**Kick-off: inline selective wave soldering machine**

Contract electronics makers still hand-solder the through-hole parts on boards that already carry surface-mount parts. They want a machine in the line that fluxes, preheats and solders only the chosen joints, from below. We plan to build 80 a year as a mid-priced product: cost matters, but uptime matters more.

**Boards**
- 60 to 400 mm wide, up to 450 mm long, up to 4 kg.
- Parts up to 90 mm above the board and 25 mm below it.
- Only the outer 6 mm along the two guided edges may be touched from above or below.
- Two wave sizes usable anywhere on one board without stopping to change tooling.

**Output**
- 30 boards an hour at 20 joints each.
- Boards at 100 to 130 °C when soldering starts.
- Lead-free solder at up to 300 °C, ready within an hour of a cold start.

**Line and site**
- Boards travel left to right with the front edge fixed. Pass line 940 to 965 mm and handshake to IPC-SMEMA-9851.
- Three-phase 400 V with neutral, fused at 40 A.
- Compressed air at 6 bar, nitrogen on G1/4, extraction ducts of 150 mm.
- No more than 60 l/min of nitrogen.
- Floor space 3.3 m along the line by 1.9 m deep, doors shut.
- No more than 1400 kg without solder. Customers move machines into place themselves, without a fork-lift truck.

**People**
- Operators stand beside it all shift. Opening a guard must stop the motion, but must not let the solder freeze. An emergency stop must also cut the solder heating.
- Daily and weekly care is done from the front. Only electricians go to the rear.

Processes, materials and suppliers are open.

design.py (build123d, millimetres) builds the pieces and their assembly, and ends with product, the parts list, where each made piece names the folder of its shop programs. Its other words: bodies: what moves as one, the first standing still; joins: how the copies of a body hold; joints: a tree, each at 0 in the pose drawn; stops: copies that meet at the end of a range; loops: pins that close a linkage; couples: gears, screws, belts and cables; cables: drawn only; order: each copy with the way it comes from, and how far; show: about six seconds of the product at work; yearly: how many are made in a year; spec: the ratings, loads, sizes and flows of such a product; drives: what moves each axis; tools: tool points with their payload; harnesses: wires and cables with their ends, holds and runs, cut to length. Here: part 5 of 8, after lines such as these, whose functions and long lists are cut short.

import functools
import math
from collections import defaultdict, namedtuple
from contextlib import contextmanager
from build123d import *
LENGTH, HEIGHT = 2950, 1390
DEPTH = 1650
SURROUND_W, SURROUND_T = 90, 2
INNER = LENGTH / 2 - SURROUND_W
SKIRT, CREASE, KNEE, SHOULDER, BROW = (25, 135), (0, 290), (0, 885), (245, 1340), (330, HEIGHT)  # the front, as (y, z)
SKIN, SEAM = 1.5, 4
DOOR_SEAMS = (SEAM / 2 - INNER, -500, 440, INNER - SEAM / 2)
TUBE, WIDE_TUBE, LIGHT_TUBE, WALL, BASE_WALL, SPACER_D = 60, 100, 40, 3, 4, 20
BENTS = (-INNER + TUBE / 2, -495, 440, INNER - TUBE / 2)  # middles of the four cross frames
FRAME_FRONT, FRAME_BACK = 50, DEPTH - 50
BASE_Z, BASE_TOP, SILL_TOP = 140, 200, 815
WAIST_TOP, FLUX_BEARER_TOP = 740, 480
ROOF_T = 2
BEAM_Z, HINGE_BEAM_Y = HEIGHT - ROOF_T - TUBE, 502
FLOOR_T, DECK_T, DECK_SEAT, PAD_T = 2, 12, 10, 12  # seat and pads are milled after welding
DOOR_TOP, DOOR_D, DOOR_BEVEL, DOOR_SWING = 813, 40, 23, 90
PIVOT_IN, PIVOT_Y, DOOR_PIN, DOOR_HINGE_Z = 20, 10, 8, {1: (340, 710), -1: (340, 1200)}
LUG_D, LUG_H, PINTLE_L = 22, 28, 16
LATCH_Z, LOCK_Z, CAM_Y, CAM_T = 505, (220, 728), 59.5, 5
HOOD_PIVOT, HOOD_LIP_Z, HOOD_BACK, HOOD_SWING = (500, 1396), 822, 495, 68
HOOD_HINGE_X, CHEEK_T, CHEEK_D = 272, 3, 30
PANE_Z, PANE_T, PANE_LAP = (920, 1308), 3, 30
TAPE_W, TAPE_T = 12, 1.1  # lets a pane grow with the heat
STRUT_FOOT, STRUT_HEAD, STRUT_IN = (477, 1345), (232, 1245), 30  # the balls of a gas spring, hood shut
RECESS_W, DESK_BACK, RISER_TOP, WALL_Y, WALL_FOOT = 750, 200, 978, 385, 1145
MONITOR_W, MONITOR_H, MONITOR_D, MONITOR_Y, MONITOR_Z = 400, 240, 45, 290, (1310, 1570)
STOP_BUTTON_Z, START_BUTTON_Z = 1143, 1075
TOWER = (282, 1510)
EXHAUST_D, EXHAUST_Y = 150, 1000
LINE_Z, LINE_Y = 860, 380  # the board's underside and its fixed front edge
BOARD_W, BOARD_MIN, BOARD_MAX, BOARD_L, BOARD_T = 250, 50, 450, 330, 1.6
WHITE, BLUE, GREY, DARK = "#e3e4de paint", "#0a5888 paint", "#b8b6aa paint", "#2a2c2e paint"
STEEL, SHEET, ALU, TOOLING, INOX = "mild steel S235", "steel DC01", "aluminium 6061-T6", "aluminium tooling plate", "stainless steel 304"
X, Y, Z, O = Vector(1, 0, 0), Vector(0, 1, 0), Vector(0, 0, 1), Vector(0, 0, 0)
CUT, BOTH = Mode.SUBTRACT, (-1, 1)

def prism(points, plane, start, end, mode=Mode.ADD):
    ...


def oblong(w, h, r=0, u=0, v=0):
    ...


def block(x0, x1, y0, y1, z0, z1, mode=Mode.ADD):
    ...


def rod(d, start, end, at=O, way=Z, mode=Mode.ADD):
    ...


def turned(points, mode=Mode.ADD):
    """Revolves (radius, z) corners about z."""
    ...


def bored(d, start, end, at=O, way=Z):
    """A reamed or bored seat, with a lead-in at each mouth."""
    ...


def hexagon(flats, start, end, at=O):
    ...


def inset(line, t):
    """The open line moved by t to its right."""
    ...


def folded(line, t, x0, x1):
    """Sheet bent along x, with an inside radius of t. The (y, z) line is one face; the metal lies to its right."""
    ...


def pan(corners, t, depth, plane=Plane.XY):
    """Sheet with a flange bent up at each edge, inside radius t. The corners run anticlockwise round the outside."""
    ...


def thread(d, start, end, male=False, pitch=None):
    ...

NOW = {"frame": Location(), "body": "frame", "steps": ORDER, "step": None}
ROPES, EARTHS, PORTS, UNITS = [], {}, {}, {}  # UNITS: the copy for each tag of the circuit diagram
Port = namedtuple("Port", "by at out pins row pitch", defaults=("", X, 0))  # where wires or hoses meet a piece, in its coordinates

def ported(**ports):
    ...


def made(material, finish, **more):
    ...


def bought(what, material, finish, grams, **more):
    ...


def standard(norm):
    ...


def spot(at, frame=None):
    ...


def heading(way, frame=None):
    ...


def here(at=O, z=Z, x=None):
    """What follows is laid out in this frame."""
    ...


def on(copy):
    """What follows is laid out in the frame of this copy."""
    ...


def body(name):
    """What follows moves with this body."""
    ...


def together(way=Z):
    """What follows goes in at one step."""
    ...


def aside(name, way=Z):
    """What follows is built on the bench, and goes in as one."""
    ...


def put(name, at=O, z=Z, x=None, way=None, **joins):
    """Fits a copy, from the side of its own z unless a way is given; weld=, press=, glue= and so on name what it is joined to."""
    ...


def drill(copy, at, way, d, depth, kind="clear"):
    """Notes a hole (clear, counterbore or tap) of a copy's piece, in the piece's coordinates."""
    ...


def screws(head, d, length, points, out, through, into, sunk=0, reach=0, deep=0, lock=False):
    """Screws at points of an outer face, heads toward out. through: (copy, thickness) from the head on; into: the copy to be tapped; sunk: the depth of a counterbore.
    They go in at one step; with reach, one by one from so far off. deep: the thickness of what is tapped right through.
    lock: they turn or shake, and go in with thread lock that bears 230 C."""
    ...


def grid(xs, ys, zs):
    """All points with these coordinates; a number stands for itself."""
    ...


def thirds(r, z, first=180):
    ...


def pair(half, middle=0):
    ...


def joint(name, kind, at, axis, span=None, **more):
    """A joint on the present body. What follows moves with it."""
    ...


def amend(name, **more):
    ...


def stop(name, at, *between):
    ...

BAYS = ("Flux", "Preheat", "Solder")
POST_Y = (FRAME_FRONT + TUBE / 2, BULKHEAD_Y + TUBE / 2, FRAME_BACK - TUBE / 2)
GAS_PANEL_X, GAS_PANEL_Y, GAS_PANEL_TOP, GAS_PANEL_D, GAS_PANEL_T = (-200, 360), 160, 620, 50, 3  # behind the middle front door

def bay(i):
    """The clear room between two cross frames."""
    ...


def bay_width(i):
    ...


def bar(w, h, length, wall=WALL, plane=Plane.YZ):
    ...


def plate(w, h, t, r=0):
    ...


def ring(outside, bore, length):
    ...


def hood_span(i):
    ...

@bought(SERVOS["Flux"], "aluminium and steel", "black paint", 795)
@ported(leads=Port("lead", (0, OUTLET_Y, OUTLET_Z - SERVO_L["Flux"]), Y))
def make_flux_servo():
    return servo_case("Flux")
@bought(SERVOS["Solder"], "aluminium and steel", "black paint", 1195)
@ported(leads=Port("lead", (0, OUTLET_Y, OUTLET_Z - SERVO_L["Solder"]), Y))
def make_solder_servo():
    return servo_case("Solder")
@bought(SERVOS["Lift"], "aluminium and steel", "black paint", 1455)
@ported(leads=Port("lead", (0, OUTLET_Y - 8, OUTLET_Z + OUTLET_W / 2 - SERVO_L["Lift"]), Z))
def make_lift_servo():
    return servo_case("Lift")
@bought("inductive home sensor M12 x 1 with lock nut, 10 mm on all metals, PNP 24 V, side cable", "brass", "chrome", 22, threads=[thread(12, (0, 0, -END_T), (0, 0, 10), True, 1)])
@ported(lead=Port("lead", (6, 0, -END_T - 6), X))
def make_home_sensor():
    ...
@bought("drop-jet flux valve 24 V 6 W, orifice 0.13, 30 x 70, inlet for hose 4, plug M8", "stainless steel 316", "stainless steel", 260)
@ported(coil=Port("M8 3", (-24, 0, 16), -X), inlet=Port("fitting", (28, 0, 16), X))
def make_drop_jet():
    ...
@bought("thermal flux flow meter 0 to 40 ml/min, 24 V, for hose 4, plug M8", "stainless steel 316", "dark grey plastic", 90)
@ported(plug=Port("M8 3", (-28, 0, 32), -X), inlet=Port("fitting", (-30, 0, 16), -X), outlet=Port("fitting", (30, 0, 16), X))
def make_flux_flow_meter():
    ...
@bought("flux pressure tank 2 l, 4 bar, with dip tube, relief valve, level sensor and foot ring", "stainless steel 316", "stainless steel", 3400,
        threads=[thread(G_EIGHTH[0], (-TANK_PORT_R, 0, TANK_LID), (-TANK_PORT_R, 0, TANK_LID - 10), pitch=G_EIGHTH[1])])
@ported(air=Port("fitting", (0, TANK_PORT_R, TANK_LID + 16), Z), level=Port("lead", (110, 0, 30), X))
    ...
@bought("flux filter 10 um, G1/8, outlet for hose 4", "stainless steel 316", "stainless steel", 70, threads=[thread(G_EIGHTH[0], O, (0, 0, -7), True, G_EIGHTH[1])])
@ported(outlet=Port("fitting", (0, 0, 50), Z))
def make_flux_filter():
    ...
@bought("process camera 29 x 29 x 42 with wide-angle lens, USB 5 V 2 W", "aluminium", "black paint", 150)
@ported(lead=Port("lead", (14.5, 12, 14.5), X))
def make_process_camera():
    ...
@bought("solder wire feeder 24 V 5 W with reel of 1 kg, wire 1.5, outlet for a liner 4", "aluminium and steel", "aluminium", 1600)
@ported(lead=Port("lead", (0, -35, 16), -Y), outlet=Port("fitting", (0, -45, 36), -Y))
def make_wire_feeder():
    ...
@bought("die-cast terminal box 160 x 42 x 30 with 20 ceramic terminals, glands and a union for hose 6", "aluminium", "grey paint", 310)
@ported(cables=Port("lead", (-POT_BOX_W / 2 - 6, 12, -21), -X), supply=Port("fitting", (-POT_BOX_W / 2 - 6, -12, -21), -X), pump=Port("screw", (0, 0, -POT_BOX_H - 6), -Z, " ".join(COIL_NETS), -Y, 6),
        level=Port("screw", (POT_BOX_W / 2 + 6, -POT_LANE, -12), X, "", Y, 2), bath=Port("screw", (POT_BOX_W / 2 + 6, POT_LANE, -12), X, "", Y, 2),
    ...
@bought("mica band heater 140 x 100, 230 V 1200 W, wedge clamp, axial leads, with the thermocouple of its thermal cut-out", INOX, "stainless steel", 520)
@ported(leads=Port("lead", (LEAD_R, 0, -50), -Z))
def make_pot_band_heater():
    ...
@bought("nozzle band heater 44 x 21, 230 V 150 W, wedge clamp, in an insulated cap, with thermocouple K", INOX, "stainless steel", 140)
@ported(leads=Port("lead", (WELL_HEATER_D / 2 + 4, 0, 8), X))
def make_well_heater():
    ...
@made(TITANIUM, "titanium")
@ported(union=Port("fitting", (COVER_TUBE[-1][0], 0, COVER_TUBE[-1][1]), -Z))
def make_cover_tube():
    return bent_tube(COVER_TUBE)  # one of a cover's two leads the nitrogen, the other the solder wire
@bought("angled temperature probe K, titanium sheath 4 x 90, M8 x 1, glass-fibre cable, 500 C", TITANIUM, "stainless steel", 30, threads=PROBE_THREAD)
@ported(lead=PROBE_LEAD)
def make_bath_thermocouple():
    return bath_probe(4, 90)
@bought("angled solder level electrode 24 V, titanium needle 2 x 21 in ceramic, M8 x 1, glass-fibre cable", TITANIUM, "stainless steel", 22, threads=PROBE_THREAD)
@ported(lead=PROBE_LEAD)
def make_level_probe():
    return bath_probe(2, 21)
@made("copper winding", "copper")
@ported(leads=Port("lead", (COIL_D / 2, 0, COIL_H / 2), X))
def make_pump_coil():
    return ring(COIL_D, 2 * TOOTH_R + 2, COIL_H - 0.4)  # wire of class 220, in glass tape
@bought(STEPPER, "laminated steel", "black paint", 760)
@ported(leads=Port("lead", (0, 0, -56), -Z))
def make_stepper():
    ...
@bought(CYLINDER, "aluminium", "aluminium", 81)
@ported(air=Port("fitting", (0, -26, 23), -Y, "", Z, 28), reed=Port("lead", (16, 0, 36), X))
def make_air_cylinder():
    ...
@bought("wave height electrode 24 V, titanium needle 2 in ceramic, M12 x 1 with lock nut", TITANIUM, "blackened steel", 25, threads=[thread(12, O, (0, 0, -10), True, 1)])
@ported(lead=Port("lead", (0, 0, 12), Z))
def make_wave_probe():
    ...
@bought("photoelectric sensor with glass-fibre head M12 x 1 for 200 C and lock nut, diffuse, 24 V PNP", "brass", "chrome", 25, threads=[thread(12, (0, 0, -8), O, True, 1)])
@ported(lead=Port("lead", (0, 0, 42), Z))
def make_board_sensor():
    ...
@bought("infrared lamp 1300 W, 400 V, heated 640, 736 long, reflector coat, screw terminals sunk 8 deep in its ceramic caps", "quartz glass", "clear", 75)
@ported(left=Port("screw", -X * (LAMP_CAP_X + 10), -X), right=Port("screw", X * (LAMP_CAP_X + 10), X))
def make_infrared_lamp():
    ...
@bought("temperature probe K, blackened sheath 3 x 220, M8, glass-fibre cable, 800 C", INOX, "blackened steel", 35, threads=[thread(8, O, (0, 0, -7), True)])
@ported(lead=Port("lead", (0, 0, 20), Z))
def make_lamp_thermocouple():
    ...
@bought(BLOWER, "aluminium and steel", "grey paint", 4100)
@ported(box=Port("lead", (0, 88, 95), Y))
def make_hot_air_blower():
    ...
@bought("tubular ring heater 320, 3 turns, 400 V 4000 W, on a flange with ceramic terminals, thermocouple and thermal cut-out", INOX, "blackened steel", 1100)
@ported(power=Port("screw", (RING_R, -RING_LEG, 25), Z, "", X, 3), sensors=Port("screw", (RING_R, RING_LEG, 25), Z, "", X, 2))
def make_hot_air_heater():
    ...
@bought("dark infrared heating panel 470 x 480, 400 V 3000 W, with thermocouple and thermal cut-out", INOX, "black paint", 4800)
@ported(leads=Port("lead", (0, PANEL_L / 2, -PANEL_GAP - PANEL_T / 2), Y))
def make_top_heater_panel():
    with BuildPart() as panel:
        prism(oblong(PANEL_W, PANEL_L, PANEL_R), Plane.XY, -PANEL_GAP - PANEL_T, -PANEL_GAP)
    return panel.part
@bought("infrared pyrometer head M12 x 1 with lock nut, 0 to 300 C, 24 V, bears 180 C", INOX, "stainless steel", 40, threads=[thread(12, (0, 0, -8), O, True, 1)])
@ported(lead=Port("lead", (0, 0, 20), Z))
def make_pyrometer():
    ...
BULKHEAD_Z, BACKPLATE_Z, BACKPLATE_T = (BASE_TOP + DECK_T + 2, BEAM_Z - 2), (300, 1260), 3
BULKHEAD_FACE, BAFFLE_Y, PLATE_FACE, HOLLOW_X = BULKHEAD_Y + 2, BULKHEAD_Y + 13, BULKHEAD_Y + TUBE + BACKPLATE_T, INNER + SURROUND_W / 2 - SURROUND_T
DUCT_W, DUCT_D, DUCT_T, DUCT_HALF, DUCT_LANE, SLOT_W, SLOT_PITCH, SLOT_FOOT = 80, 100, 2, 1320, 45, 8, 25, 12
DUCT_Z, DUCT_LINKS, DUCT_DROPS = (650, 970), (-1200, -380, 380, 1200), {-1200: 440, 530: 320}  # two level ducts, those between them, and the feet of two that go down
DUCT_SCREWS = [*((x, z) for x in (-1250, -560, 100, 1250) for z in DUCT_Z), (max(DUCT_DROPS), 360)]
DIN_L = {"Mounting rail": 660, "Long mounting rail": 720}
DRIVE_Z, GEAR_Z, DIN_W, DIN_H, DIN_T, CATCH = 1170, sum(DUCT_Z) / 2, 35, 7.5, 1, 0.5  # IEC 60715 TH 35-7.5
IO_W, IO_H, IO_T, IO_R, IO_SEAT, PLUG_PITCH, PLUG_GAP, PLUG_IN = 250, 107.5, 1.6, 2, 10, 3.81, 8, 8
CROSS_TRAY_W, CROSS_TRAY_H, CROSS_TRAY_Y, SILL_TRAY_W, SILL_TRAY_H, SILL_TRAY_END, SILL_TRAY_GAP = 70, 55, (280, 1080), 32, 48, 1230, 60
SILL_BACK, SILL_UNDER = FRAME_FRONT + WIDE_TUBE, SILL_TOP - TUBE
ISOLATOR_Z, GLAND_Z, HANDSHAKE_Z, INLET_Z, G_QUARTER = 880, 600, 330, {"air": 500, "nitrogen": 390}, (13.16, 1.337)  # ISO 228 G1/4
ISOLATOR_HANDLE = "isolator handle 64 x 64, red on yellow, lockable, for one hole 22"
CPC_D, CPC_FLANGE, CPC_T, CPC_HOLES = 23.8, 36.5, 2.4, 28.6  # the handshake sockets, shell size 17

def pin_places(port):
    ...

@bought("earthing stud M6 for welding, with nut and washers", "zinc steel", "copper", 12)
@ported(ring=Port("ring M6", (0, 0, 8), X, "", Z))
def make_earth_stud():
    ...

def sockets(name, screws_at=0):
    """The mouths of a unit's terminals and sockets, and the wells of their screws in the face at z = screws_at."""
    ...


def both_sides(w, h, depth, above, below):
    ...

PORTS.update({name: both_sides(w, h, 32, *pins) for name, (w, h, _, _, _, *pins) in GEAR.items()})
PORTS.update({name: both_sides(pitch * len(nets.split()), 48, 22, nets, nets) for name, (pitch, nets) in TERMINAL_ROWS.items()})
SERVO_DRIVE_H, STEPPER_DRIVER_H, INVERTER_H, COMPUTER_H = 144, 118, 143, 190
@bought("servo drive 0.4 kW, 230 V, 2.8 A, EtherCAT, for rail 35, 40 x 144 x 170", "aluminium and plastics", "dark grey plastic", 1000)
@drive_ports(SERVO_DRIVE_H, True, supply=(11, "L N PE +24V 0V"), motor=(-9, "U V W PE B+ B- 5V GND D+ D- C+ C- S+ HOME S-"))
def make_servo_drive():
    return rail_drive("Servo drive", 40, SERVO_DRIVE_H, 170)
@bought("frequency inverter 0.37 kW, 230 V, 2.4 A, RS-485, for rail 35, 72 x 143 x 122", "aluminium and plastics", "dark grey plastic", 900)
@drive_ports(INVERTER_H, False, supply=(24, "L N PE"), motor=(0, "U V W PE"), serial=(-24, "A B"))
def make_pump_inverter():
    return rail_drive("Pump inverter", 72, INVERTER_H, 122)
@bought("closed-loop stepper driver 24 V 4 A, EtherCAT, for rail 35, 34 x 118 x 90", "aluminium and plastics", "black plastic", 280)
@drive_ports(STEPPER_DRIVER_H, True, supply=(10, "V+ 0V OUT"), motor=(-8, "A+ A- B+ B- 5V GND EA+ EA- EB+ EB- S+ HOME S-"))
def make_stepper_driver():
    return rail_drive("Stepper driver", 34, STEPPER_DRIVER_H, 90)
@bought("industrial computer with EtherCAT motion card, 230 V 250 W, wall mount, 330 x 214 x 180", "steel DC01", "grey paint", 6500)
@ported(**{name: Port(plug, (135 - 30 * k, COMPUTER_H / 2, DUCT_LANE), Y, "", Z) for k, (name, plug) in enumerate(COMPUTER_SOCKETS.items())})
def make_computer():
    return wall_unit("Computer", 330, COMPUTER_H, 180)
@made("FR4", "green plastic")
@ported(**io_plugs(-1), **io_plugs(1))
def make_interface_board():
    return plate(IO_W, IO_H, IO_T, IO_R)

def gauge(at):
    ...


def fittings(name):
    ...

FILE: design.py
@bought("air service unit G1/4, 10 bar: shut-off valve, filter regulator 5 bar, pressure switch 24 V, flux regulator 0.2 to 2 bar, two gauges", "aluminium", "grey paint", 1050)
@ported(inlet=Port("fitting", (-100, 0, DUCT_LANE), -X), switch=Port("lead", (0, 32, DUCT_LANE), Y), air=Port("fitting", (28, 32, DUCT_LANE), Y), flux=Port("fitting", (68, 32, DUCT_LANE), Y))
def make_air_unit():
    with BuildPart() as unit:
        prism(oblong(210, 40, 4), Plane.XY, 0, 3)
        block(-90, 90, -12, 12, 3, DUCT_LANE + 12)
        for x in (-68, -23, 23, 68):
            prism(oblong(42, 42, 4, x), Plane.XY, *pair(21, DUCT_LANE))
        rod(36, 21, 85, (-23, 0, DUCT_LANE), -Y)  # bowl
        rod(28, 21, 55, (-23, 0, DUCT_LANE), Y)
        rod(28, 21, 55, (68, 0, DUCT_LANE), -Y)
        prism(oblong(36, 12, 5, -68), Plane.XY, DUCT_LANE + 21, DUCT_LANE + 40)
        for x in (-23, 68):
            gauge((x, 0, DUCT_LANE + 21))
        fittings("Air unit")
    return unit.part


@bought("nitrogen panel: regulator 0.2 to 4 bar with gauge, pressure switch and solenoid valve 24 V 3 W, two flow meters 5 to 50 l/min with needle valves", "aluminium", "aluminium", 1300)
@ported(inlet=Port("fitting", (-80, -55, DUCT_LANE), -X), plug=Port("lead", (-5, -10, DUCT_LANE), Y), meters=Port("fitting", (45, 90, DUCT_LANE), Y, "1 2", X, 34))
def make_nitrogen_panel():
    with BuildPart() as unit:
        prism(oblong(170, 170, 4), Plane.XY, 0, 3)
        block(-70, 78, -72, -38, 3, DUCT_LANE + 15)
        rod(28, 0, 40, (-45, -38, DUCT_LANE), Y)
        gauge((-45, -55, DUCT_LANE + 15))
        block(-16, 6, -38, -20, *pair(14, DUCT_LANE))  # coil
        for at in pin_places(PORTS["Nitrogen panel"]["meters"]):
            block(*pair(13, at.X), -38, 80, 3, DUCT_LANE + 15)
            rod(8, -5, 70, (at.X, 0, DUCT_LANE + 15), Y, CUT)
            rod(16, 15, 33, (at.X, -22, DUCT_LANE))
        fittings("Nitrogen panel")
    return unit.part


@bought("valve terminal with five 5/3 valves 24 V 3 W, sprung to a vented middle position, silencers, inlet for hose 8, outlets for hose 4, those of two valves twinned", "aluminium", "aluminium", 1050)
@ported(inlet=Port("fitting", (-92, 55, DUCT_LANE), Y), plug=Port("lead", (92, 55, DUCT_LANE), Y), outlets=Port("fitting", (0, 55, DUCT_LANE), Y, "A1 A1 B1 B1 A2 B2 A3 B3 A4 B4 A5 A5 B5 B5", X, 11))
def make_valve_terminal():
    with BuildPart() as unit:
        prism(oblong(240, 40, 4), Plane.XY, 0, 3)
        prism(oblong(208, 90, 3), Plane.XY, 0, DUCT_LANE + 10)
        with Locations(Z * (DUCT_LANE + 25)), GridLocations(28, 0, 5, 1):
            Box(18, 84, 30)
        for x in pair(92):
            rod(14, 45, 70, (x, 0, 25), -Y)
        fittings("Valve terminal")
    return unit.part


@bought("mains isolator switch 3-pole 63 A 400 V with N and PE terminals, for one hole 22", "PA6", "grey plastic", 330, threads=[thread(22, O, (0, 0, 10), True, 1.5)])
@ported(**both_sides(70, 76, -32, "2 4 6 N PE", "1 3 5 N PE"))
def make_isolator():
    with BuildPart() as switch:
        prism(oblong(70, 76, 3), Plane.XY, -60, 0)
        rod(22, 0, 10)
        sockets("Isolator")
    return switch.part


@bought(ISOLATOR_HANDLE, "PA6", "yellow plastic", 40, threads=[thread(22, O, (0, 0, 9), pitch=1.5)])
def make_isolator_plate():
    with BuildPart() as front:
        prism(oblong(64, 64, 5), Plane.XY, 0, 14)
        rod(22, 0, 9, mode=CUT)
        rod(10.1, 9, 14, mode=CUT)
    return front.part


@bought(ISOLATOR_HANDLE, "PA6", "red plastic", 25)
def make_isolator_knob():
    with BuildPart() as knob:
        turned([(0, 9), (5, 9), (5, 14), (26, 14), (26, 20, 2), (0, 20)])
        prism(oblong(12, 50, 5), Plane.XY, 20, 38)
        rod(8, -6, 6, (0, -14, 29), X, CUT)  # for a padlock
    return knob.part


@bought("cable gland M32 x 1.5, cable 11 to 21", "PA6", "grey plastic", 32, threads=[thread(32, O, (0, 0, -11), True, 1.5)])
def make_mains_gland():
    with BuildPart() as gland:
        turned([(0, -11), (16, -11), (16, 24), (16.5, 24), (16.5, 35, 6), (0, 35)])
        for start, end in ((0, 6), (12, 26)):
            hexagon(36, start, end)
        rod(18.4, -11, 35, mode=CUT)
    return gland.part


def panel_nut(flats, bore, high):
    with BuildPart() as nut:
        hexagon(flats, 0, high)
        rod(bore, 0, high, mode=CUT)
    return nut.part


@bought("lock nut M32 x 1.5", "PA6", "grey plastic", 6, threads=[thread(32, O, (0, 0, 7), pitch=1.5)])
def make_gland_nut():
    return panel_nut(41, 32, 7)


@bought("bulkhead fitting G1/4 female to hose 8, M16 x 1", "brass", "chrome", 45, threads=[thread(16, O, (0, 0, -14), True, 1), thread(G_QUARTER[0], (0, 0, 16), (0, 0, 4), pitch=G_QUARTER[1])])
@ported(hose=Port("fitting", (0, 0, -22), -Z))
def make_gas_inlet():
    with BuildPart() as inlet:  # takes G1/4 or R1/4
        hexagon(19, 0, 16)
        turned([(0, -22), (7, -22), (7, -14), (8, -14), (8, 0), (0, 0)])
        rod(G_QUARTER[0], 4, 16, mode=CUT)
        rod(6, -22, 4, mode=CUT)
    return inlet.part


@bought("panel nut M16 x 1", "brass", "chrome", 5, threads=[thread(16, O, (0, 0, 4), pitch=1)])
def make_inlet_nut():
    return panel_nut(19, 16, 4)


@bought("circular plastic connector CPC 17-14, square flange receptacle 206043-1 with socket contacts, 30 V, for the line's handshake to IPC-SMEMA-9851", "PA6-GF30", "black plastic", 22)
@ported(cups=Port("lead", (0, 0, -14), -Z, "", X, 3))
def make_handshake_socket():
    with BuildPart() as socket:  # takes the plug 206044-1, whose ring screws onto 15/16-20 UNEF
        prism(oblong(CPC_FLANGE, CPC_FLANGE, 3), Plane.XY, 0, CPC_T)
        turned([(0, -14), (CPC_D / 2, -14), (CPC_D / 2, CPC_T + 11), (10.3, CPC_T + 11), (10.3, CPC_T), (8.8, CPC_T), (8.8, CPC_T + 10), (0, CPC_T + 10)])
        block(-1, 1, 8, 11, CPC_T, CPC_T + 10)  # the key
        for y, count in ((-5.6, 3), (-1.9, 4), (1.9, 4), (5.6, 3)):
            with Locations((0, y, CPC_T + 10)), GridLocations(3.9, 0, count, 1):
                Hole(0.9, 8)
    return socket.part


def from_behind(x, z, y=PLATE_FACE):
    return here((x, y, z), Y, -X)


def bay_at(x):
    return BAYS[(x > BENTS[1]) + (x > BENTS[2])]


def fit_cable_ways(f):
    """What is welded into the frame for the wiring."""
    put("Cross cable tray", (DUCT_LINKS[1], CROSS_TRAY_Y[0], WAIST_TOP - TUBE - CROSS_TRAY_H), x=Y, way=-Z, weld=f["preheat"])
    for piece, x in (("Left cable tray", -SILL_TRAY_END), ("Right cable tray", DUCT_LINKS[1] + SILL_TRAY_GAP)):
        put(piece, (x, SILL_BACK, SILL_UNDER), way=[Y * 30, Z * 100], weld=f["sill"])
    for side, post in zip(BOTH, f["middle"][::3]):
        put("Surround baffle", (side * HOLLOW_X, BAFFLE_Y, (HEIGHT + SKIRT[1]) / 2), Y, way=X * side, weld=post)
    EARTHS["frame"] = put("Earth stud", (DUCT_LINKS[0], PLATE_FACE + 130, BASE_TOP + FLOOR_T), x=-Y, weld=f["floors"][0])


def fit_mounting_rail(name, x, z, units):
    """units: the tag, piece and place along the rail of each."""
    with from_behind(x, z):
        rail = put(name)
        for u in pair(DIN_L[name] / 2 - 120):
            screws("Button", 5, 8, [(u, 0, DIN_T)], Z, [(rail, DIN_T)], f"{bay_at(x - u)} mounting plate-1")
        for tag, piece, u in units:
            UNITS[tag] = put(piece, (u, 0, DIN_H), snap=rail)


def fit_electrics(f):
    for i, name in enumerate(BAYS):
        posts = f["middle"][i + 1], f["middle"][i]
        with from_behind(sum(bay(i)) / 2, sum(BULKHEAD_Z) / 2, BULKHEAD_FACE):
            wall = put(f"{name} bulkhead")
            for side, post in zip(BOTH, posts):
                screws("Button", 5, 8, grid(side * (bay_width(i) / 2 - SKIN), pair(450), 28), X * -side, [(wall, SKIN)], post)
        with from_behind(sum(bay(i)) / 2, sum(BACKPLATE_Z) / 2, PLATE_FACE - BACKPLATE_T):
            panel = put(f"{name} mounting plate", way=[Z * 100, X * (3000 if i == 0 else -3000)])
            for side, post in zip(BOTH, posts):
                screws("Cap", 6, 12, grid(side * (bay_width(i) / 2 + 17), pair(440), BACKPLATE_T), Z, [(panel, BACKPLATE_T)], post, reach=200)
    duct = put("Wiring duct", Y * PLATE_FACE, way=[Y * 20, X * 3000])
    for x, z in DUCT_SCREWS:
        screws("Button", 5, 8, [(x, PLATE_FACE + DUCT_T, z)], Y, [(duct, DUCT_T)], f"{bay_at(x)} mounting plate-1", reach=150)

    fit_mounting_rail("Long mounting rail", -790, GEAR_Z, [
        ("X1", "Earth terminals", 309), ("K3", "Main contactor", 230), ("K1", "Heater contactor", 172), ("F1", "Lamp breaker", 117), ("F4", "Single breaker", 81), ("F2", "Triple breaker", 45),
        ("F5", "Single breaker", 9), ("F3", "Triple breaker", -27), ("K4", "Pot contactor", -73), ("F6", "Triple breaker", -119), ("F7", "Single breaker", -155), ("K2", "Drive contactor", -192),
        ("F8", "Single breaker", -229), ("F9", "Control breaker", -254), ("G1", "Power supply", -316)])
    fit_mounting_rail("Mounting rail", 0, GEAR_Z, [
        ("V1", "Triple solid state relay", 290), ("X4", "Lamp terminals", 190), ("V2", "Triple solid state relay", 90), ("V3", "Triple solid state relay", 5),
        ("V4", "Twin solid state relay", -60), ("V5", "Twin solid state relay", -112), ("X3", "Heater terminals", -222)])
    fit_mounting_rail("Long mounting rail", 790, GEAR_Z, [
        ("A4", "Safety relay", 279), ("A2", "Temperature controller", 153), ("A3", "Temperature limiter", 85), ("X2", "Outlet terminals", -5), ("A1", "Board carrier", -200)])
    with on(UNITS["A1"]):
        UNITS["A1"] = put("Interface board", Z * IO_SEAT, snap=UNITS["A1"])
    fit_mounting_rail("Mounting rail", 370, DRIVE_Z, [*((f"T{7 + k}", "Stepper driver", 305 - 55 * k) for k in range(5)), ("T12", "Pump inverter", -135), ("T13", "Pump inverter", -275)])
    fit_mounting_rail("Mounting rail", -325, DRIVE_Z, [("X7", "Drive terminals", 260), *((f"T{1 + k}", "Servo drive", -35 - 55 * k) for k in range(6))])
    for tag, piece, frame, ears, panel in (("A5", "Computer", from_behind(150, 420), Y * (COMPUTER_H / 2 + 6), "Preheat mounting plate-1"),
                                           ("Y1", "Valve terminal", from_behind(-190, 470), X * 112, "Preheat mounting plate-1"),
                                           ("Y2", "Air unit", here((-60, GAS_PANEL_Y, 480), -Y), Vector(98, 13), f["gas panel"]),  # what the operator sets is at the front
                                           ("Y3", "Nitrogen panel", here((250, GAS_PANEL_Y, 480), -Y), Vector(78, -78), f["gas panel"])):
        with frame:
            UNITS[tag] = put(piece)
            screws("Cap", 4, 10, [Z * 3 + ears * side for side in BOTH], Z, [(UNITS[tag], 3)], panel)


def fit_services(cover, side):
    """In the rear face of a surround: the mains at the left, air and nitrogen at the right, and a handshake socket at each end."""
    with from_behind(side * HOLLOW_X, HANDSHAKE_Z, DEPTH):
        drill(cover, O, -Z, 25, SURROUND_T)
        screws("Cap", 3, 6, grid(pair(CPC_HOLES / 2), pair(CPC_HOLES / 2), CPC_T), Z, [(put("Handshake socket"), CPC_T)], cover, deep=SURROUND_T)
    fittings = [("Mains gland", "Gland nut", 32.2, GLAND_Z)] if side < 0 else [("Gas inlet", "Inlet nut", 16.2, z) for z in INLET_Z.values()]
    for piece, nut, hole, z in fittings:
        with from_behind(side * HOLLOW_X, z, DEPTH):
            drill(cover, O, -Z, hole, SURROUND_T)
            put(piece)
            put(nut, -Z * SURROUND_T, -Z)
    if side < 0:
        EARTHS[cover] = put("Earth stud", (SURROUND_T - LENGTH / 2, DEPTH - 34, DUCT_Z[1] + 70), X, -Z, way=X * 30, weld=cover)
        with from_behind(-HOLLOW_X, ISOLATOR_Z, DEPTH):
            drill(cover, O, -Z, 22.3, SURROUND_T)
            UNITS["Q1"] = put("Isolator", -Z * SURROUND_T, way=-Z)
            with together():
                front = put("Isolator plate")
                with joint("isolator", "hinge", O, Z, (0, 90)):
                    amend("isolator", holds_by=[front, put("Isolator knob")])


# ---------------------------------------------------------------- Doors

FRONT_DOOR = [(DOOR_D, SKIRT[1]), SKIRT, CREASE, (0, DOOR_TOP - DOOR_BEVEL), (DOOR_BEVEL, DOOR_TOP), (DOOR_D, DOOR_TOP)]
REAR_DOOR = [(DOOR_D, SKIRT[1]), (0, SKIRT[1]), (0, HEIGHT), (DOOR_D, HEIGHT)]
DOORS = ((1, -555, -585), (1, 396, None), (-1, 484, 516))  # the way from hinge to latch, x of the latch, x of the locks
FAN_CUT, FAN_Z, FAN_LEAD_Z = 224, (450, 1150), 620
ROPE_D, ROPE_HOLE, ROPE_ON_DOOR, ROPE_ON_FRAME, ROPE_SAG = 2, 4.5, 180, 260, 160  # from the hinge
DOOR_SWITCH_X, DOOR_SWITCH_Y, DOOR_SWITCH_L, DOOR_SWITCH_W, DOOR_SWITCH_H = (-760, 170, 630), 65, 88, 25, 13  # under the sill


def on_door(z):
    """The point of a front door's face at that height, and the way out of it."""
    if z >= CREASE[1]:
        return Vector(0, 0, z), -Y
    down = Vector(0, SKIRT[0], SKIRT[1] - CREASE[1])
    return Vector(0, *CREASE) + down * (z - CREASE[1]) / down.Z, Vector(0, down.Z, -down.Y).normalized()


def door_span(i, face):
    """From hinge edge to latch edge, as seen from the front (face 1) or the rear (face -1)."""
    return [face * x for x in (DOOR_SEAMS[i] + SEAM / 2, DOOR_SEAMS[i + 1] - SEAM / 2)[::DOORS[i][0]]]


def door_pivots(i, face):
    return [Vector(door_span(i, face)[0] + face * DOORS[i][0] * PIVOT_IN, PIVOT_Y, z) for z in DOOR_HINGE_Z[face]]


def door(i, face):
    (hinge, edge), (_, latch, lock) = door_span(i, face), DOORS[i]
    with BuildPart() as skin:  # x = 0 at the hinge edge
        folded(FRONT_DOOR if face > 0 else REAR_DOOR, SKIN, *sorted((0, edge - hinge)))
        prism(oblong(30, 72, 1, face * latch - hinge, LATCH_Z), Plane.XZ, -5, 5, CUT)
        for z in LOCK_Z if lock and face > 0 else ():
            rod(19.2, -5, 5, on_door(z)[0] + X * (lock - hinge), on_door(z)[1], CUT)
        for z in FAN_Z if face < 0 and i != 1 else ():
            prism(oblong(FAN_CUT, FAN_CUT, 1, (edge - hinge) / 2, z), Plane.XZ, -5, 5, CUT)
    return skin.part


def door_rib(line):
    with BuildPart() as rib:
        prism([(*p, SKIN + 0.5) for p in inset(line, SKIN)], Plane.YZ, -SKIN / 2, SKIN / 2)
    return rib.part


@made(SHEET, WHITE)
def make_flux_front_door():
    return door(0, 1)


@made(SHEET, WHITE)
def make_flux_rear_door():
    return door(0, -1)


@made(SHEET, WHITE)
def make_preheat_front_door():
    return door(1, 1)


@made(SHEET, WHITE)
def make_preheat_rear_door():
    return door(1, -1)


@made(SHEET, WHITE)
def make_solder_front_door():
    return door(2, 1)


@made(SHEET, WHITE)
def make_solder_rear_door():
    return door(2, -1)


@made(SHEET, WHITE)
def make_front_door_rib():
    return door_rib(FRONT_DOOR)


@made(SHEET, WHITE)
def make_rear_door_rib():
    return door_rib(REAR_DOOR)


@made(STEEL, WHITE)
def make_door_lug():
    r, pin = LUG_D / 2, DOOR_PIN / 2 - 0.1
    with BuildPart() as lug:  # a pintle, welded on by its flat
        turned([(0, -PINTLE_L), (pin - 1, -PINTLE_L), (pin, 1 - PINTLE_L), (pin, 0), (r, 0), (r, LUG_H), (0, LUG_H)])
        block(-r, r, -r, SKIN - PIVOT_Y, 0, LUG_H, CUT)
    return lug.part


@made(STEEL, BLUE)
def make_door_hinge_bracket():
    post, half = FRAME_FRONT - PIVOT_Y, PIVOT_Y - SKIN
    with BuildPart() as bracket:  # the open door's skin meets its flank
        prism([(-6.5, -6.5, 6), (6.5, -6.5, 6), (half, 14), (half, post), (-half, post), (-half, 14)], Plane.XY, -12, 0)
        bored(DOOR_PIN, -12, 0)
    return bracket.part


@bought("self-adhesive rubber bumper 16 x 10", "rubber NR", "black rubber", 2)
def make_door_bumper():
    return ring(16, 0, FRAME_FRONT - DOOR_D)


@bought("coded magnetic safety switch 24 V, 2 NC, 88 x 25 x 13, gap to 8", "PA6-GF30", "black plastic", 70)
@ported(lead=Port("lead", (0, DOOR_SWITCH_W / 2, DOOR_SWITCH_H / 2), Y))
def make_door_switch():
    return plate(DOOR_SWITCH_L, DOOR_SWITCH_W, DOOR_SWITCH_H, 2)


@bought("coded magnet 88 x 13 on a self-adhesive spacer, 45 high", "PA6-GF30", "black plastic", 60)
def make_door_magnet():
    return plate(DOOR_SWITCH_L, DOOR_SWITCH_H, 45, 2)


LATCH, LOCK = "flush quarter-turn latch 37 x 82, snap-in", "cam lock 19, long spindle"
CABINET_LOCK = "flush switch cabinet lock 37 x 82, snap-in, turned only by a double-bit key 3 (DIN 43668)"


def barbs(w, h):
    """Spring catches of a snap-in unit, behind the panel."""
    for side in BOTH:
        prism([(side * (w / 2 - 1), -SKIN - 0.1), (side * (w / 2 + 0.5), -SKIN - 0.1), (side * (w / 2 - 1), -12)], Plane.XZ, -h / 2, h / 2)


def spindle(grip):
    with BuildPart() as piece:
        turned([(0, -CAM_Y - 2.5), (8, -CAM_Y - 2.5), (8, -22.1), (5, -22.1), (5, 0), (grip / 2, 0), (grip / 2, 4), (0, 4)])
        block(-8, 8, -5.05, 5.05, -CAM_Y - 3, -CAM_Y, CUT)  # drives the cam
        block(-0.8, 0.8, -4, 4, 1, 4, CUT)
    return piece.part


def latch_housing():
    with BuildPart() as housing:
        prism(oblong(37, 82, 4), Plane.XY, 0, 3)
        prism(oblong(29.8, 71.8, 2), Plane.XY, -22, 0)
        barbs(30, 20)
        prism(oblong(24, 22, 3, 0, -24), Plane.XY, -12, 3, CUT)  # finger pull
        rod(22.2, 0, 3, mode=CUT)
        rod(10.1, -22, 0, mode=CUT)
    return housing.part


@bought(LATCH, "PA6-GF30", "black plastic", 60)
def make_latch_housing():
    return latch_housing()


@bought(LATCH, "zinc", "black plastic", 60)
def make_latch_spindle():
    return spindle(22)


@bought(CABINET_LOCK, "PA6-GF30", "black plastic", 60)
def make_cabinet_lock_housing():
    return latch_housing()


@bought(CABINET_LOCK, "zinc", "chrome", 60)
def make_cabinet_lock_spindle():
    with BuildPart() as piece:  # the electrical room opens only with a key (IEC 60204-1, 6.2.2)
        add(spindle(22))
        rod(22, 3, 4, mode=CUT)
        rod(12, 1, 3, mode=CUT)
        rod(3, 1, 3)
        block(-0.9, 0.9, -4.5, 4.5, 1, 2.5)
    return piece.part


@bought(LOCK, "zinc", "black plastic", 35, threads=[thread(19, O, (0, 0, -22), True, 1)])
def make_lock_barrel():
    with BuildPart() as barrel:
        turned([(5.05, -22), (9.5, -22), (9.5, 0), (11.5, 0), (10.5, 4), (7.1, 4), (7.1, 0), (5.05, 0)])
    return barrel.part


@bought(LOCK, "zinc", "black plastic", 55)
def make_lock_spindle():
    return spindle(14)


@bought("panel nut M19 x 1", "zinc steel", "zinc steel", 6, threads=[thread(19, O, (0, 0, 4), pitch=1)])
def make_lock_nut():
    return panel_nut(22, 19, 4)


@made(STEEL, "zinc steel")
def make_latch_cam():
    with BuildPart() as cam:
        prism(oblong(49, 10, 3, 16.5), Plane.XY, -CAM_T, 0)
    return cam.part


def louvred_filter(deep):
    with BuildPart() as unit:
        prism(oblong(255, 255, 8), Plane.XY, 0, 12)
        prism(oblong(FAN_CUT - 0.2, FAN_CUT - 0.2, 2), Plane.XY, -deep, 0)
        barbs(FAN_CUT, 40)
        for k in range(11):
            block(-108, 108, *pair(6, 20 * k - 100), 3, 12, CUT)
    return unit.part


@bought("cabinet filter fan, cut-out 224, 180 m3/h, 230 V 35 W, flat grille", "ABS", "light grey plastic", 1800)
@ported(leads=Port("lead", (0, FAN_CUT / 2 - 0.1, -25), Y))
def make_filter_fan():
    return louvred_filter(107)


@bought("cabinet outlet filter, cut-out 224, flat grille", "ABS", "light grey plastic", 450)
def make_outlet_filter():
    return louvred_filter(25)


def fit_catch(name, kind, hand, up=False, **joins):
    """A latch or lock whose cam points along x, toward the post, and turns down or up to free the door."""
    with together():
        housing = put("Lock barrel" if kind == "Lock" else f"{kind} housing", x=X * hand, **joins)
        with joint(name, "hinge", O, Z * (hand if up else -hand), (0, 90)):
            turning = put(f"{kind} spindle")
    amend(name, holds_by=[housing, turning])
    if kind == "Lock":
        put("Lock nut", -Z * SKIN, -Z, way=-Z * 175)
    with body(name):
        screws("Button", 4, 10, [-Z * (CAM_Y + CAM_T)], -Z, [(put("Latch cam", -Z * CAM_Y, way=[-X * 8, -Z * 110] if up else [-X * 28, -Z * 135]), CAM_T)], turning, reach=135, lock=True)
    return {name: 90}


def fit_door_rope(name, skin, beam, x, hand, top):
    """A wire rope whose swaged T ends hook into a door's top fold and the beam behind it."""
    on_skin, on_beam = Vector(x + hand * ROPE_ON_DOOR, DOOR_D - 8, top - SKIN), Vector(x + hand * ROPE_ON_FRAME, FRAME_FRONT, top - TUBE / 2)
    drill(skin, on_skin, Z, ROPE_HOLE, SKIN)
    drill(beam, on_beam, Y, ROPE_HOLE, WALL)
    bight = Vector((on_skin.X + on_beam.X) / 2, DOOR_D / 2, top - ROPE_SAG)
    way = (("frame", on_beam, -Y), ("frame", on_beam - Y * 15 - Z * 25, -Z), (name, bight, X * -hand), (name, on_skin, Z))
    ROPES.append({"d": ROPE_D, "finish": "stainless steel", "through": [[carrier, spot(at), heading(along)] for carrier, at, along in way]})


def fit_doors(f):
    for face, side, posts in ((1, "front", f["front"]), (-1, "rear", f["rear"])):
        for i, (hand, latch, lock) in enumerate(DOORS):
            (hinge, edge), name, latch_post = door_span(i, face), f"{BAYS[i].lower()} {side} door", posts[i + (hand > 0)]
            hand *= face
            pivots = door_pivots(i, face)
            with here(Y * DEPTH * (face < 0), x=X * face):
                rib_x = edge - hand * SKIN / 2
                bumper = put("Door bumper", (rib_x, FRAME_FRONT, 620 + 15 * hand), -Y, glue=latch_post)
                if face > 0:  # the tables move behind the front doors
                    with here((DOOR_SWITCH_X[i], DOOR_SWITCH_Y, SILL_UNDER - DOOR_SWITCH_H)):
                        screws("Cap", 4, 20, grid(pair(39), 0, 0), -Z, [(put("Door switch", way=-Z * 30), DOOR_SWITCH_H)], f["sill"])
                with joint(name, "hinge", pivots[0], Z * -hand, (0, DOOR_SWING)):
                    with aside(name, [Z * 19, -Y * 200]):
                        skin = put(name.capitalize(), X * hinge)
                        ribs = [put(f"{side.capitalize()} door rib", X * x, way=Y, weld=skin) for x in (hinge + hand * 45, rib_x)]
                        for at in pivots:
                            put("Door lug", at, way=Y, weld=skin)
                        if face > 0:
                            put("Door magnet", (DOOR_SWITCH_X[i], SKIN, SILL_UNDER - DOOR_SWITCH_H / 2), Y, glue=skin)
                        for piece, z in zip(("Filter fan", "Outlet filter"), FAN_Z if face < 0 and i != 1 else ()):
                            put(piece, ((hinge + edge) / 2, 0, z), -Y, snap=skin)
                            if piece == "Filter fan":
                                EARTHS[skin] = put("Earth stud", (hinge + hand * 340, SKIN, FAN_LEAD_Z + 20), Y, X * -hand, weld=skin)
                        if face < 0 and i == 1:
                            EARTHS[skin] = put("Earth stud", (pivots[0].X, SKIN, FAN_LEAD_Z + 80), Y, Z, weld=skin)
                    with here((face * latch, 0, LATCH_Z), -Y, X * hand):
                        first = fit_catch(f"{name} latch", "Latch" if face > 0 else "Cabinet lock", hand, snap=skin)
                    for level, z in zip(("lower", "upper"), LOCK_Z if lock and face > 0 else ()):
                        with here(on_door(z)[0] + X * lock, on_door(z)[1], X * hand):
                            first |= fit_catch(f"{name} {level} lock", "Lock", hand, level == "lower")
                fit_door_rope(name, skin, f["sill"] if face > 0 else f["beams"][2], pivots[0].X, hand, DOOR_TOP if face > 0 else HEIGHT)
                amend(name, after=first, holds_by="hand")
                stop(name, 0, ribs[1], bumper)
                stop(name, DOOR_SWING, skin, f[side, i][1])


# ---------------------------------------------------------------- End surrounds and roof

SLOPE = (Vector(0, *SHOULDER) - Vector(0, *KNEE)).normalized()
SLOPE_OUT = X.cross(SLOPE)
SIDE = [SKIRT, (DEPTH, SKIRT[1]), (DEPTH, HEIGHT), BROW, SHOULDER, KNEE, CREASE]
ROOF_Y = (HINGE_BEAM_Y + 1, DEPTH - DOOR_D - 8)
EMERGENCY_STOP, PUSH_BUTTON = "emergency stop button, hole 22, mushroom 40, twist release, with contact block 2 NC", "lit push button 22 mm, flush, 1 NO, LED 24 V"
LIGHT_TOWER = "light tower 45 mm, 3 segments, tube 230, LED 24 V"
OPENING_W, OPENING_H, OPENING_AT = BOARD_MAX + 20, 156, (LINE_Y + BOARD_MAX / 2, LINE_Z + 25)  # for parts 100 over a board, and 25 under one that sags by 28
CURTAIN = "slim safety light curtain, type 4, resolution 14, field 160 high, 12 x 24 x 190, 24 V 3 W"
CURTAIN_T, CURTAIN_W, CURTAIN_L, CURTAIN_SPAN = 12, 24, 190, 580
SERVICE_W, SERVICE_H, SERVICE_AT, SERVICE_LAP = 160, 440, (DEPTH - 100, 780), 16  # the hatch beside isolator and mains gland


def on_slope(z):
    return Vector(0, *KNEE) + SLOPE * (z - KNEE[1]) / SLOPE.Z


def surround():
    """The left one, with its outer face at x = 0."""
    with BuildPart() as cover:
        pan(SIDE, SURROUND_T, SURROUND_W, Plane.YZ)
        prism(oblong(OPENING_W, OPENING_H, 10, *OPENING_AT), Plane.YZ, 0, SURROUND_T, CUT)  # the boards' way
        for z in (STOP_BUTTON_Z, START_BUTTON_Z):
            rod(22.3, -5, 5, on_slope(z) + X * SURROUND_W / 2, SLOPE_OUT, CUT)  # IEC 60947-5-1
    return cover.part


@made(SHEET, BLUE)
def make_left_surround():
    with BuildPart() as cover:
        add(surround())
        prism(oblong(SERVICE_W, SERVICE_H, 10, *SERVICE_AT), Plane.YZ, 0, SURROUND_T, CUT)
    return cover.part


@made(SHEET, BLUE)
def make_isolator_hatch():
    return plate(SERVICE_W + 2 * SERVICE_LAP, SERVICE_H + 2 * SERVICE_LAP, SURROUND_T, 8)


@made(SHEET, BLUE)
def make_right_surround():
    with BuildPart() as cover:
        add(surround())
        mirror(about=Plane.YZ, mode=Mode.REPLACE)
    return cover.part


@made(SHEET, BLUE)
def make_surround_liner():
    front = inset([(FRAME_FRONT + 15, SKIRT[1]), SKIRT, CREASE, KNEE, SHOULDER, BROW, (HINGE_BEAM_Y + TUBE, HEIGHT)], SURROUND_T)
    back = [(HINGE_BEAM_Y + TUBE, BEAM_Z), (FRAME_FRONT + WIDE_TUBE - 10, SILL_TOP), (FRAME_FRONT + 15, SILL_TOP - TUBE)]
    with BuildPart() as liner:
        prism([(*p, SURROUND_T + 0.5) for p in front + back], Plane.YZ, -SURROUND_T / 2, SURROUND_T / 2)
    return liner.part


def curtain_bar(facing):
    with BuildPart() as stick:
        prism(oblong(CURTAIN_T, CURTAIN_W, 1), Plane.XY, *pair(CURTAIN_L / 2))
        block(-2.5, 2.5, facing * (CURTAIN_W / 2 - 1), facing * CURTAIN_W, -80, 80, CUT)  # the window
    return stick.part


@bought(CURTAIN, "aluminium and plastics", "yellow plastic", 90)
@ported(lead=Port("lead", -Z * CURTAIN_L / 2, -Z), link=Port("lead", Z * CURTAIN_L / 2, Z))
def make_light_curtain_receiver():
    return curtain_bar(1)


@bought(CURTAIN, "aluminium and plastics", "yellow plastic", 85)
@ported(link=Port("lead", Z * CURTAIN_L / 2, Z))
def make_light_curtain_emitter():
    return curtain_bar(-1)


def fit_light_curtain(cover, side, name):
    """Inside the end wall, across the boards' way"""
    wall, (y, z), sticks = side * (LENGTH / 2 - SURROUND_T), OPENING_AT, []
    for piece, at in zip(("Light curtain receiver", "Light curtain emitter"), pair(CURTAIN_SPAN / 2, y)):
        sticks.append(put(piece, (wall - side * CURTAIN_T / 2, at, z), way=X * -side))
        screws("Cap", 4, 14, grid(wall - side * CURTAIN_T, at, pair(CURTAIN_L / 2 - 7, z)), X * -side, [(sticks[-1], CURTAIN_T)], cover, deep=SURROUND_T)
    with Harness(f"{name.capitalize()} curtain link", NOW["steps"][-1]["put"][-1]) as h:
        h.cable("control", f"{sticks[0]}:link", sticks[1], 0.06)
        h.lay(f"{sticks[0]}:link", *(h.tie(cover, (wall, y + u, z + CURTAIN_L / 2 + 60), Y, X * -side) for u in (-210, -70, 70, 210)), sticks[1])


def button_body(collar):
    with BuildPart() as piece:
        turned([(0, -45), (10, -45), (10, -16), (11, -16), (11, 0), (14.75, 0), (14.75, collar, 1), (10.1, collar), (10.1, 0), (0, 0)])
    return piece.part


BUTTON_THREAD, BUTTON_CONTACTS = [thread(22, O, (0, 0, -16), True, 1.5)], Port("ferrule", (0, 0, -45), -Z, "", X, 4.5)


@bought(EMERGENCY_STOP, "PA6", "black plastic", 42, threads=BUTTON_THREAD)
@ported(contacts=BUTTON_CONTACTS)
def make_emergency_stop_body():
    return button_body(11)


@bought(EMERGENCY_STOP, "PA6", "red plastic", 14)
def make_emergency_stop_head():
    with BuildPart() as head:
        turned([(0, 5), (10, 5), (10, 20), (20, 22), (20, 36, 4), (0, 39)])
    return head.part


@bought("guard collar 78 for an emergency stop button 22 mm", "PA6", "yellow plastic", 25)
def make_emergency_stop_collar():
    with BuildPart() as collar:
        turned([(11.15, 0), (33, 0, 2), (39, 26), (34, 26), (29, 2), (11.15, 2)])
    return collar.part


@bought(PUSH_BUTTON, "zinc", "chrome", 45, threads=BUTTON_THREAD)
@ported(contacts=BUTTON_CONTACTS)
def make_start_button_body():
    return button_body(12)


@bought(PUSH_BUTTON, "PC", "green plastic", 4)
def make_start_button_cap():
    with BuildPart() as cap:
        turned([(0, 4), (10, 4), (10, 13, 1), (0, 13)])
    return cap.part


@bought("fixing ring M22 x 1.5", "PA6", "grey plastic", 4, threads=[thread(22, O, (0, 0, 6), pitch=1.5)])
def make_button_nut():
    return ring(29, 22, 6)


def hood_width(i):
    return hood_span(i)[1] - hood_span(i)[0]


def roof(i):
    with BuildPart() as sheet:
        prism(oblong(hood_width(i), ROOF_Y[1] - ROOF_Y[0], 2, 0, sum(ROOF_Y) / 2 - EXHAUST_Y), Plane.XY, -ROOF_T, 0)
        rod(EXHAUST_D - 4, -ROOF_T, 0, mode=CUT)
    return sheet.part

@made(SHEET, WHITE)
def make_flux_roof():
    return roof(0)


@made(SHEET, WHITE)
def make_preheat_roof():
    return roof(1)


@made(SHEET, WHITE)
def make_solder_roof():
    return roof(2)


@made(SHEET, WHITE)
def make_exhaust_stub():
    return ring(EXHAUST_D, EXHAUST_D - 2 * SKIN, 50)  # takes a duct of 150


@made(SHEET, WHITE)
def make_tapped_exhaust_stub():
    return make_exhaust_stub()


@standard("ISO4032 M5")
def make_tap_nut():
    return panel_nut(8, 5, 4.7)


@bought("push-in elbow M5 x 7 for hose 4", "brass", "chrome", 8, threads=[thread(5, O, (0, 0, -7), True)])
@ported(hose=Port("fitting", (-16, 0, 10), -X))
def make_pressure_tap():
    with BuildPart() as tap:  # the site's fan draws 450 m3/h through each stub, which sucks about 55 Pa here
        turned([(0, -7), (2.5, -7), (2.5, 0), (4.5, 0), (4.5, 15, 1), (0, 15)])
        rod(8, -16, 0, Z * 10, X)
        rod(2.5, -7, 11, mode=CUT)
        rod(4, -16, 0, Z * 10, X, CUT)
    return tap.part


@bought("exhaust pressure switch 20 to 300 Pa, 24 V", "PA6", "black plastic", 160)
@ported(lead=Port("lead", (42, 0, 16), X), hose=Port("fitting", (-42, 0, 22), -X))
def make_exhaust_switch():
    with BuildPart() as switch:
        block(-56, 56, -20, 20, 0, 3)
        prism([(-42, 3), (42, 3), (42, 42, 12), (-42, 42, 12)], Plane.XZ, -20, 20)
    return switch.part


@bought(LIGHT_TOWER, "aluminium", "white plastic", 320)
@ported(lead=Port("lead", O, -Z))
def make_tower_stem():
    with BuildPart() as stem:
        turned([(0, 0), (38, 0), (38, 5), (22, 5), (20, 95, 5), (10, 98), (10, 230), (22.5, 238), (22.5, 287), (4, 287), (4, 401), (9, 401), (9, 403), (0, 403)])
    return stem.part


@bought(LIGHT_TOWER, "PC", "green plastic", 45)
def make_green_tower_lamp():
    return ring(45, 8, 38)


@bought(LIGHT_TOWER, "PC", "#f07820 plastic", 45)
def make_amber_tower_lamp():
    return ring(45, 8, 38)


@bought(LIGHT_TOWER, "PC", "red plastic", 45)
def make_red_tower_lamp():
    return ring(45, 8, 38)


def fit_surrounds(f):
    for side, name in zip(BOTH, ("left", "right")):
        with aside(f"{name} surround", X * side):
            cover = put(f"{name.capitalize()} surround", X * side * LENGTH / 2)
            put("Surround liner", X * side * (INNER + SURROUND_T / 2), way=X * -side, weld=cover)
            for z, kind, top, seat, travel in ((STOP_BUTTON_Z, "Emergency stop", "head", 2, 5), (START_BUTTON_Z, "Start button", "cap", 0, 4)):
                with here(on_slope(z) + X * side * (INNER + SURROUND_W / 2), SLOPE_OUT):
                    if seat:
                        put("Emergency stop collar")
                    with together():
                        fixed = put(f"{kind} body", Z * seat)
                        with joint(button := f"{name} {kind.lower()}", "slide", O, -Z, (0, travel)):
                            amend(button, holds_by=[fixed, put(f"{kind} {top}", Z * seat)])
                    put("Button nut", -Z * SURROUND_T, -Z)
            fit_services(cover, side)
            fit_light_curtain(cover, side, name)
        for spacer, y, z in f["spacers"][side]:
            screws("Button", 6, 12, [(side * LENGTH / 2, y, z)], X * side, [(cover, SURROUND_T)], spacer)


def fit_roofs(f):
    f["roofs"] = []
    for i, name in enumerate(BAYS):
        with here((sum(hood_span(i)) / 2, 0, HEIGHT)):
            with aside(f"{name.lower()} roof"):
                f["roofs"].append(sheet := put(f"{name} roof", Y * EXHAUST_Y))
                stub = put("Exhaust stub" if i else "Tapped exhaust stub", Y * EXHAUST_Y, weld=sheet)
            screws("Button", 5, 8, grid(pair(390), POST_Y[2], 0), Z, [(sheet, ROOF_T)], f["beams"][2])  # the hood's hinges hold its front edge
            if i == 0:
                with here((28, EXHAUST_Y - 100, 0)):
                    screws("Button", 4, 8, grid(pair(49), 0, 3), Z, [(put("Exhaust switch"), 3)], sheet)
                with here((-EXHAUST_D / 2, EXHAUST_Y, 12), -X, Y):
                    drill(stub, O, -Z, 5.2, SKIN + 0.2)
                    put("Pressure tap")
                    put("Tap nut", -Z * (SKIN + 0.15), -Z)
    with here((*TOWER, HEIGHT)):
        with together():
            stem = put("Tower stem")
            for k, colour in enumerate(("Green", "Amber", "Red")):
                put(f"{colour} tower lamp", Z * (287 + 38 * k))
        screws("Button", 4, 10, thirds(30, 5, 270), Z, [(stem, 5)], f["roofs"][1])


# ---------------------------------------------------------------- Hoods and console, drawn shut, with x = 0 in their middle

LIP, TAIL = [(CHEEK_D, HOOD_LIP_Z), (0, HOOD_LIP_Z), KNEE], [(HOOD_BACK, HEIGHT), (HOOD_BACK, HEIGHT - 22)]
HOOD = [*LIP, SHOULDER, BROW, *TAIL]
RECESS = [(DESK_BACK, KNEE[1]), (DESK_BACK, RISER_TOP), (WALL_Y, WALL_FOOT), (WALL_Y, HEIGHT)]
PANE_L, PANE_MIDDLE = (PANE_Z[1] - PANE_Z[0]) / SLOPE.Z, on_slope(sum(PANE_Z) / 2)
BALL_RISE, STRIP_T, LEAF_T, LEAF_HOLE = 11, 5, 3, 22
STRUTS = {"Hood": (326, 120, 350), "Console": (326, 120, 700), "Heater": (226, 60, 300)}  # gas springs: length, stroke, force
STRUT_BOSS_D, STRUT_BOSS_L = 18, STRUT_IN - BALL_RISE - CHEEK_T
POST_W, POST_D, POST_FOOT, SOCKET_BAY, CONSOLE_TIE_Z = 80, 30, (WALL_FOOT + 3, 1190), 0, 1260
INTERLOCK_Y, ACTUATOR_H = 84, 62  # the switch stands behind a catch, 5.5 from the actuator of a shut hood
MAT_W, MAT_T, HUB_AT = RECESS_W - 70, 13, (60, 110)
HINGE = "butt hinge 75 x 60 x 3, stainless"
HOOD_SPRING, CONSOLE_SPRING, HEATER_SPRING = (f"gas spring 8/18, stroke {stroke}, length {length}, {force} N, ball sockets" + ", FKM seals for 200 C" * (kind == "Heater")
                                              for kind, (length, stroke, force) in STRUTS.items())


def swung(angle):
    return Pos(0, *HOOD_PIVOT) * Rot(-angle, 0, 0) * Pos(0, *HOOD_PIVOT).inverse()


def hood(i):
    with BuildPart() as skin:
        folded(HOOD, SKIN, *pair(hood_width(i) / 2))
        prism(oblong(hood_width(i) - 2 * PANE_LAP, PANE_L - PANE_LAP, 8), Plane(PANE_MIDDLE, x_dir=X, z_dir=SLOPE_OUT), -5, 5, CUT)
    return skin.part


@made(SHEET, WHITE)
def make_flux_hood():
    return hood(0)


@made(SHEET, WHITE)
def make_solder_hood():
    return hood(2)


@made("PC", "#45434d plastic")
def make_flux_window():
    return plate(hood_width(0) - 4, PANE_L, PANE_T, 2)


@made("PC", "#45434d plastic")
def make_solder_window():
    return plate(hood_width(2) - 4, PANE_L, PANE_T, 2)


def glazing_tape(i):
    w, h = hood_width(i) - 6, PANE_L - 2
    with BuildPart() as tape:
        prism(oblong(w, h), Plane.XY, 0, TAPE_T)
        prism(oblong(w - 2 * TAPE_W, h - 2 * TAPE_W), Plane.XY, 0, TAPE_T, CUT)
    return tape.part


@bought("double-sided acrylic foam tape 12 x 1.1, 2.65 m", "foam", "black rubber", 25)
def make_flux_window_tape():
    return glazing_tape(0)


@bought("double-sided acrylic foam tape 12 x 1.1, 2.7 m", "foam", "black rubber", 26)
def make_solder_window_tape():
    return glazing_tape(2)


@made(SHEET, WHITE)
def make_hood_cheek():
    rim, back = inset(HOOD, SKIN), inset(HOOD, CHEEK_D)
    y, z = STRUT_HEAD
    with BuildPart() as cheek:
        prism([(*p, SKIN + 0.5) for p in rim[:-1]] + [(rim[-1][0], HEIGHT - CHEEK_D, 2), (*back[4], 20), (y + 42, z + 62, 20), (y + 14, z - 12, 12), (y - 24, z - 36, 20), (*back[2], 20)],
              Plane.YZ, -CHEEK_T / 2, CHEEK_T / 2)
    return cheek.part


@made(STEEL, WHITE, threads=[thread(6, (0, 0, STRUT_BOSS_L), O)])
def make_strut_boss():
    return ring(STRUT_BOSS_D, 0, STRUT_BOSS_L)


@made(STEEL, WHITE)
def make_hinge_strip():
    return plate(2 * HOOD_HINGE_X + 100, 25, STRIP_T)


@made(SHEET, WHITE)
def make_console_desk():
    with BuildPart() as desk:
        folded([*LIP, *RECESS, *TAIL], SKIN, *pair(RECESS_W / 2))
    return desk.part


@made(SHEET, WHITE)
def make_console_wing():
    with BuildPart() as wing:
        folded(HOOD, SKIN, *pair((hood_width(1) - RECESS_W) / 4))
    return wing.part


@made(SHEET, WHITE)
def make_recess_side():
    rim, back = inset(HOOD, SKIN), inset([KNEE, *RECESS], 10)
    with BuildPart() as side:
        prism([(*p, SKIN + 0.5) for p in [(SKIN, back[0][1]), *rim[2:5], (back[-1][0], HEIGHT - SKIN), *back[-2:0:-1]]], Plane.YZ, -SKIN / 2, SKIN / 2)
    return side.part


@made(STEEL, "black paint")
def make_monitor_foot():
    return bar(LIGHT_TUBE, LIGHT_TUBE, 190)


@made(STEEL, "black paint")
def make_monitor_post():
    return bar(POST_W, POST_D, MONITOR_Z[1] + 60 - POST_FOOT[0] - LIGHT_TUBE, plane=Plane.XY)


@made(STEEL, "black paint")
def make_monitor_plate():
    return plate(120, 120, 4, 6)  # VESA 100
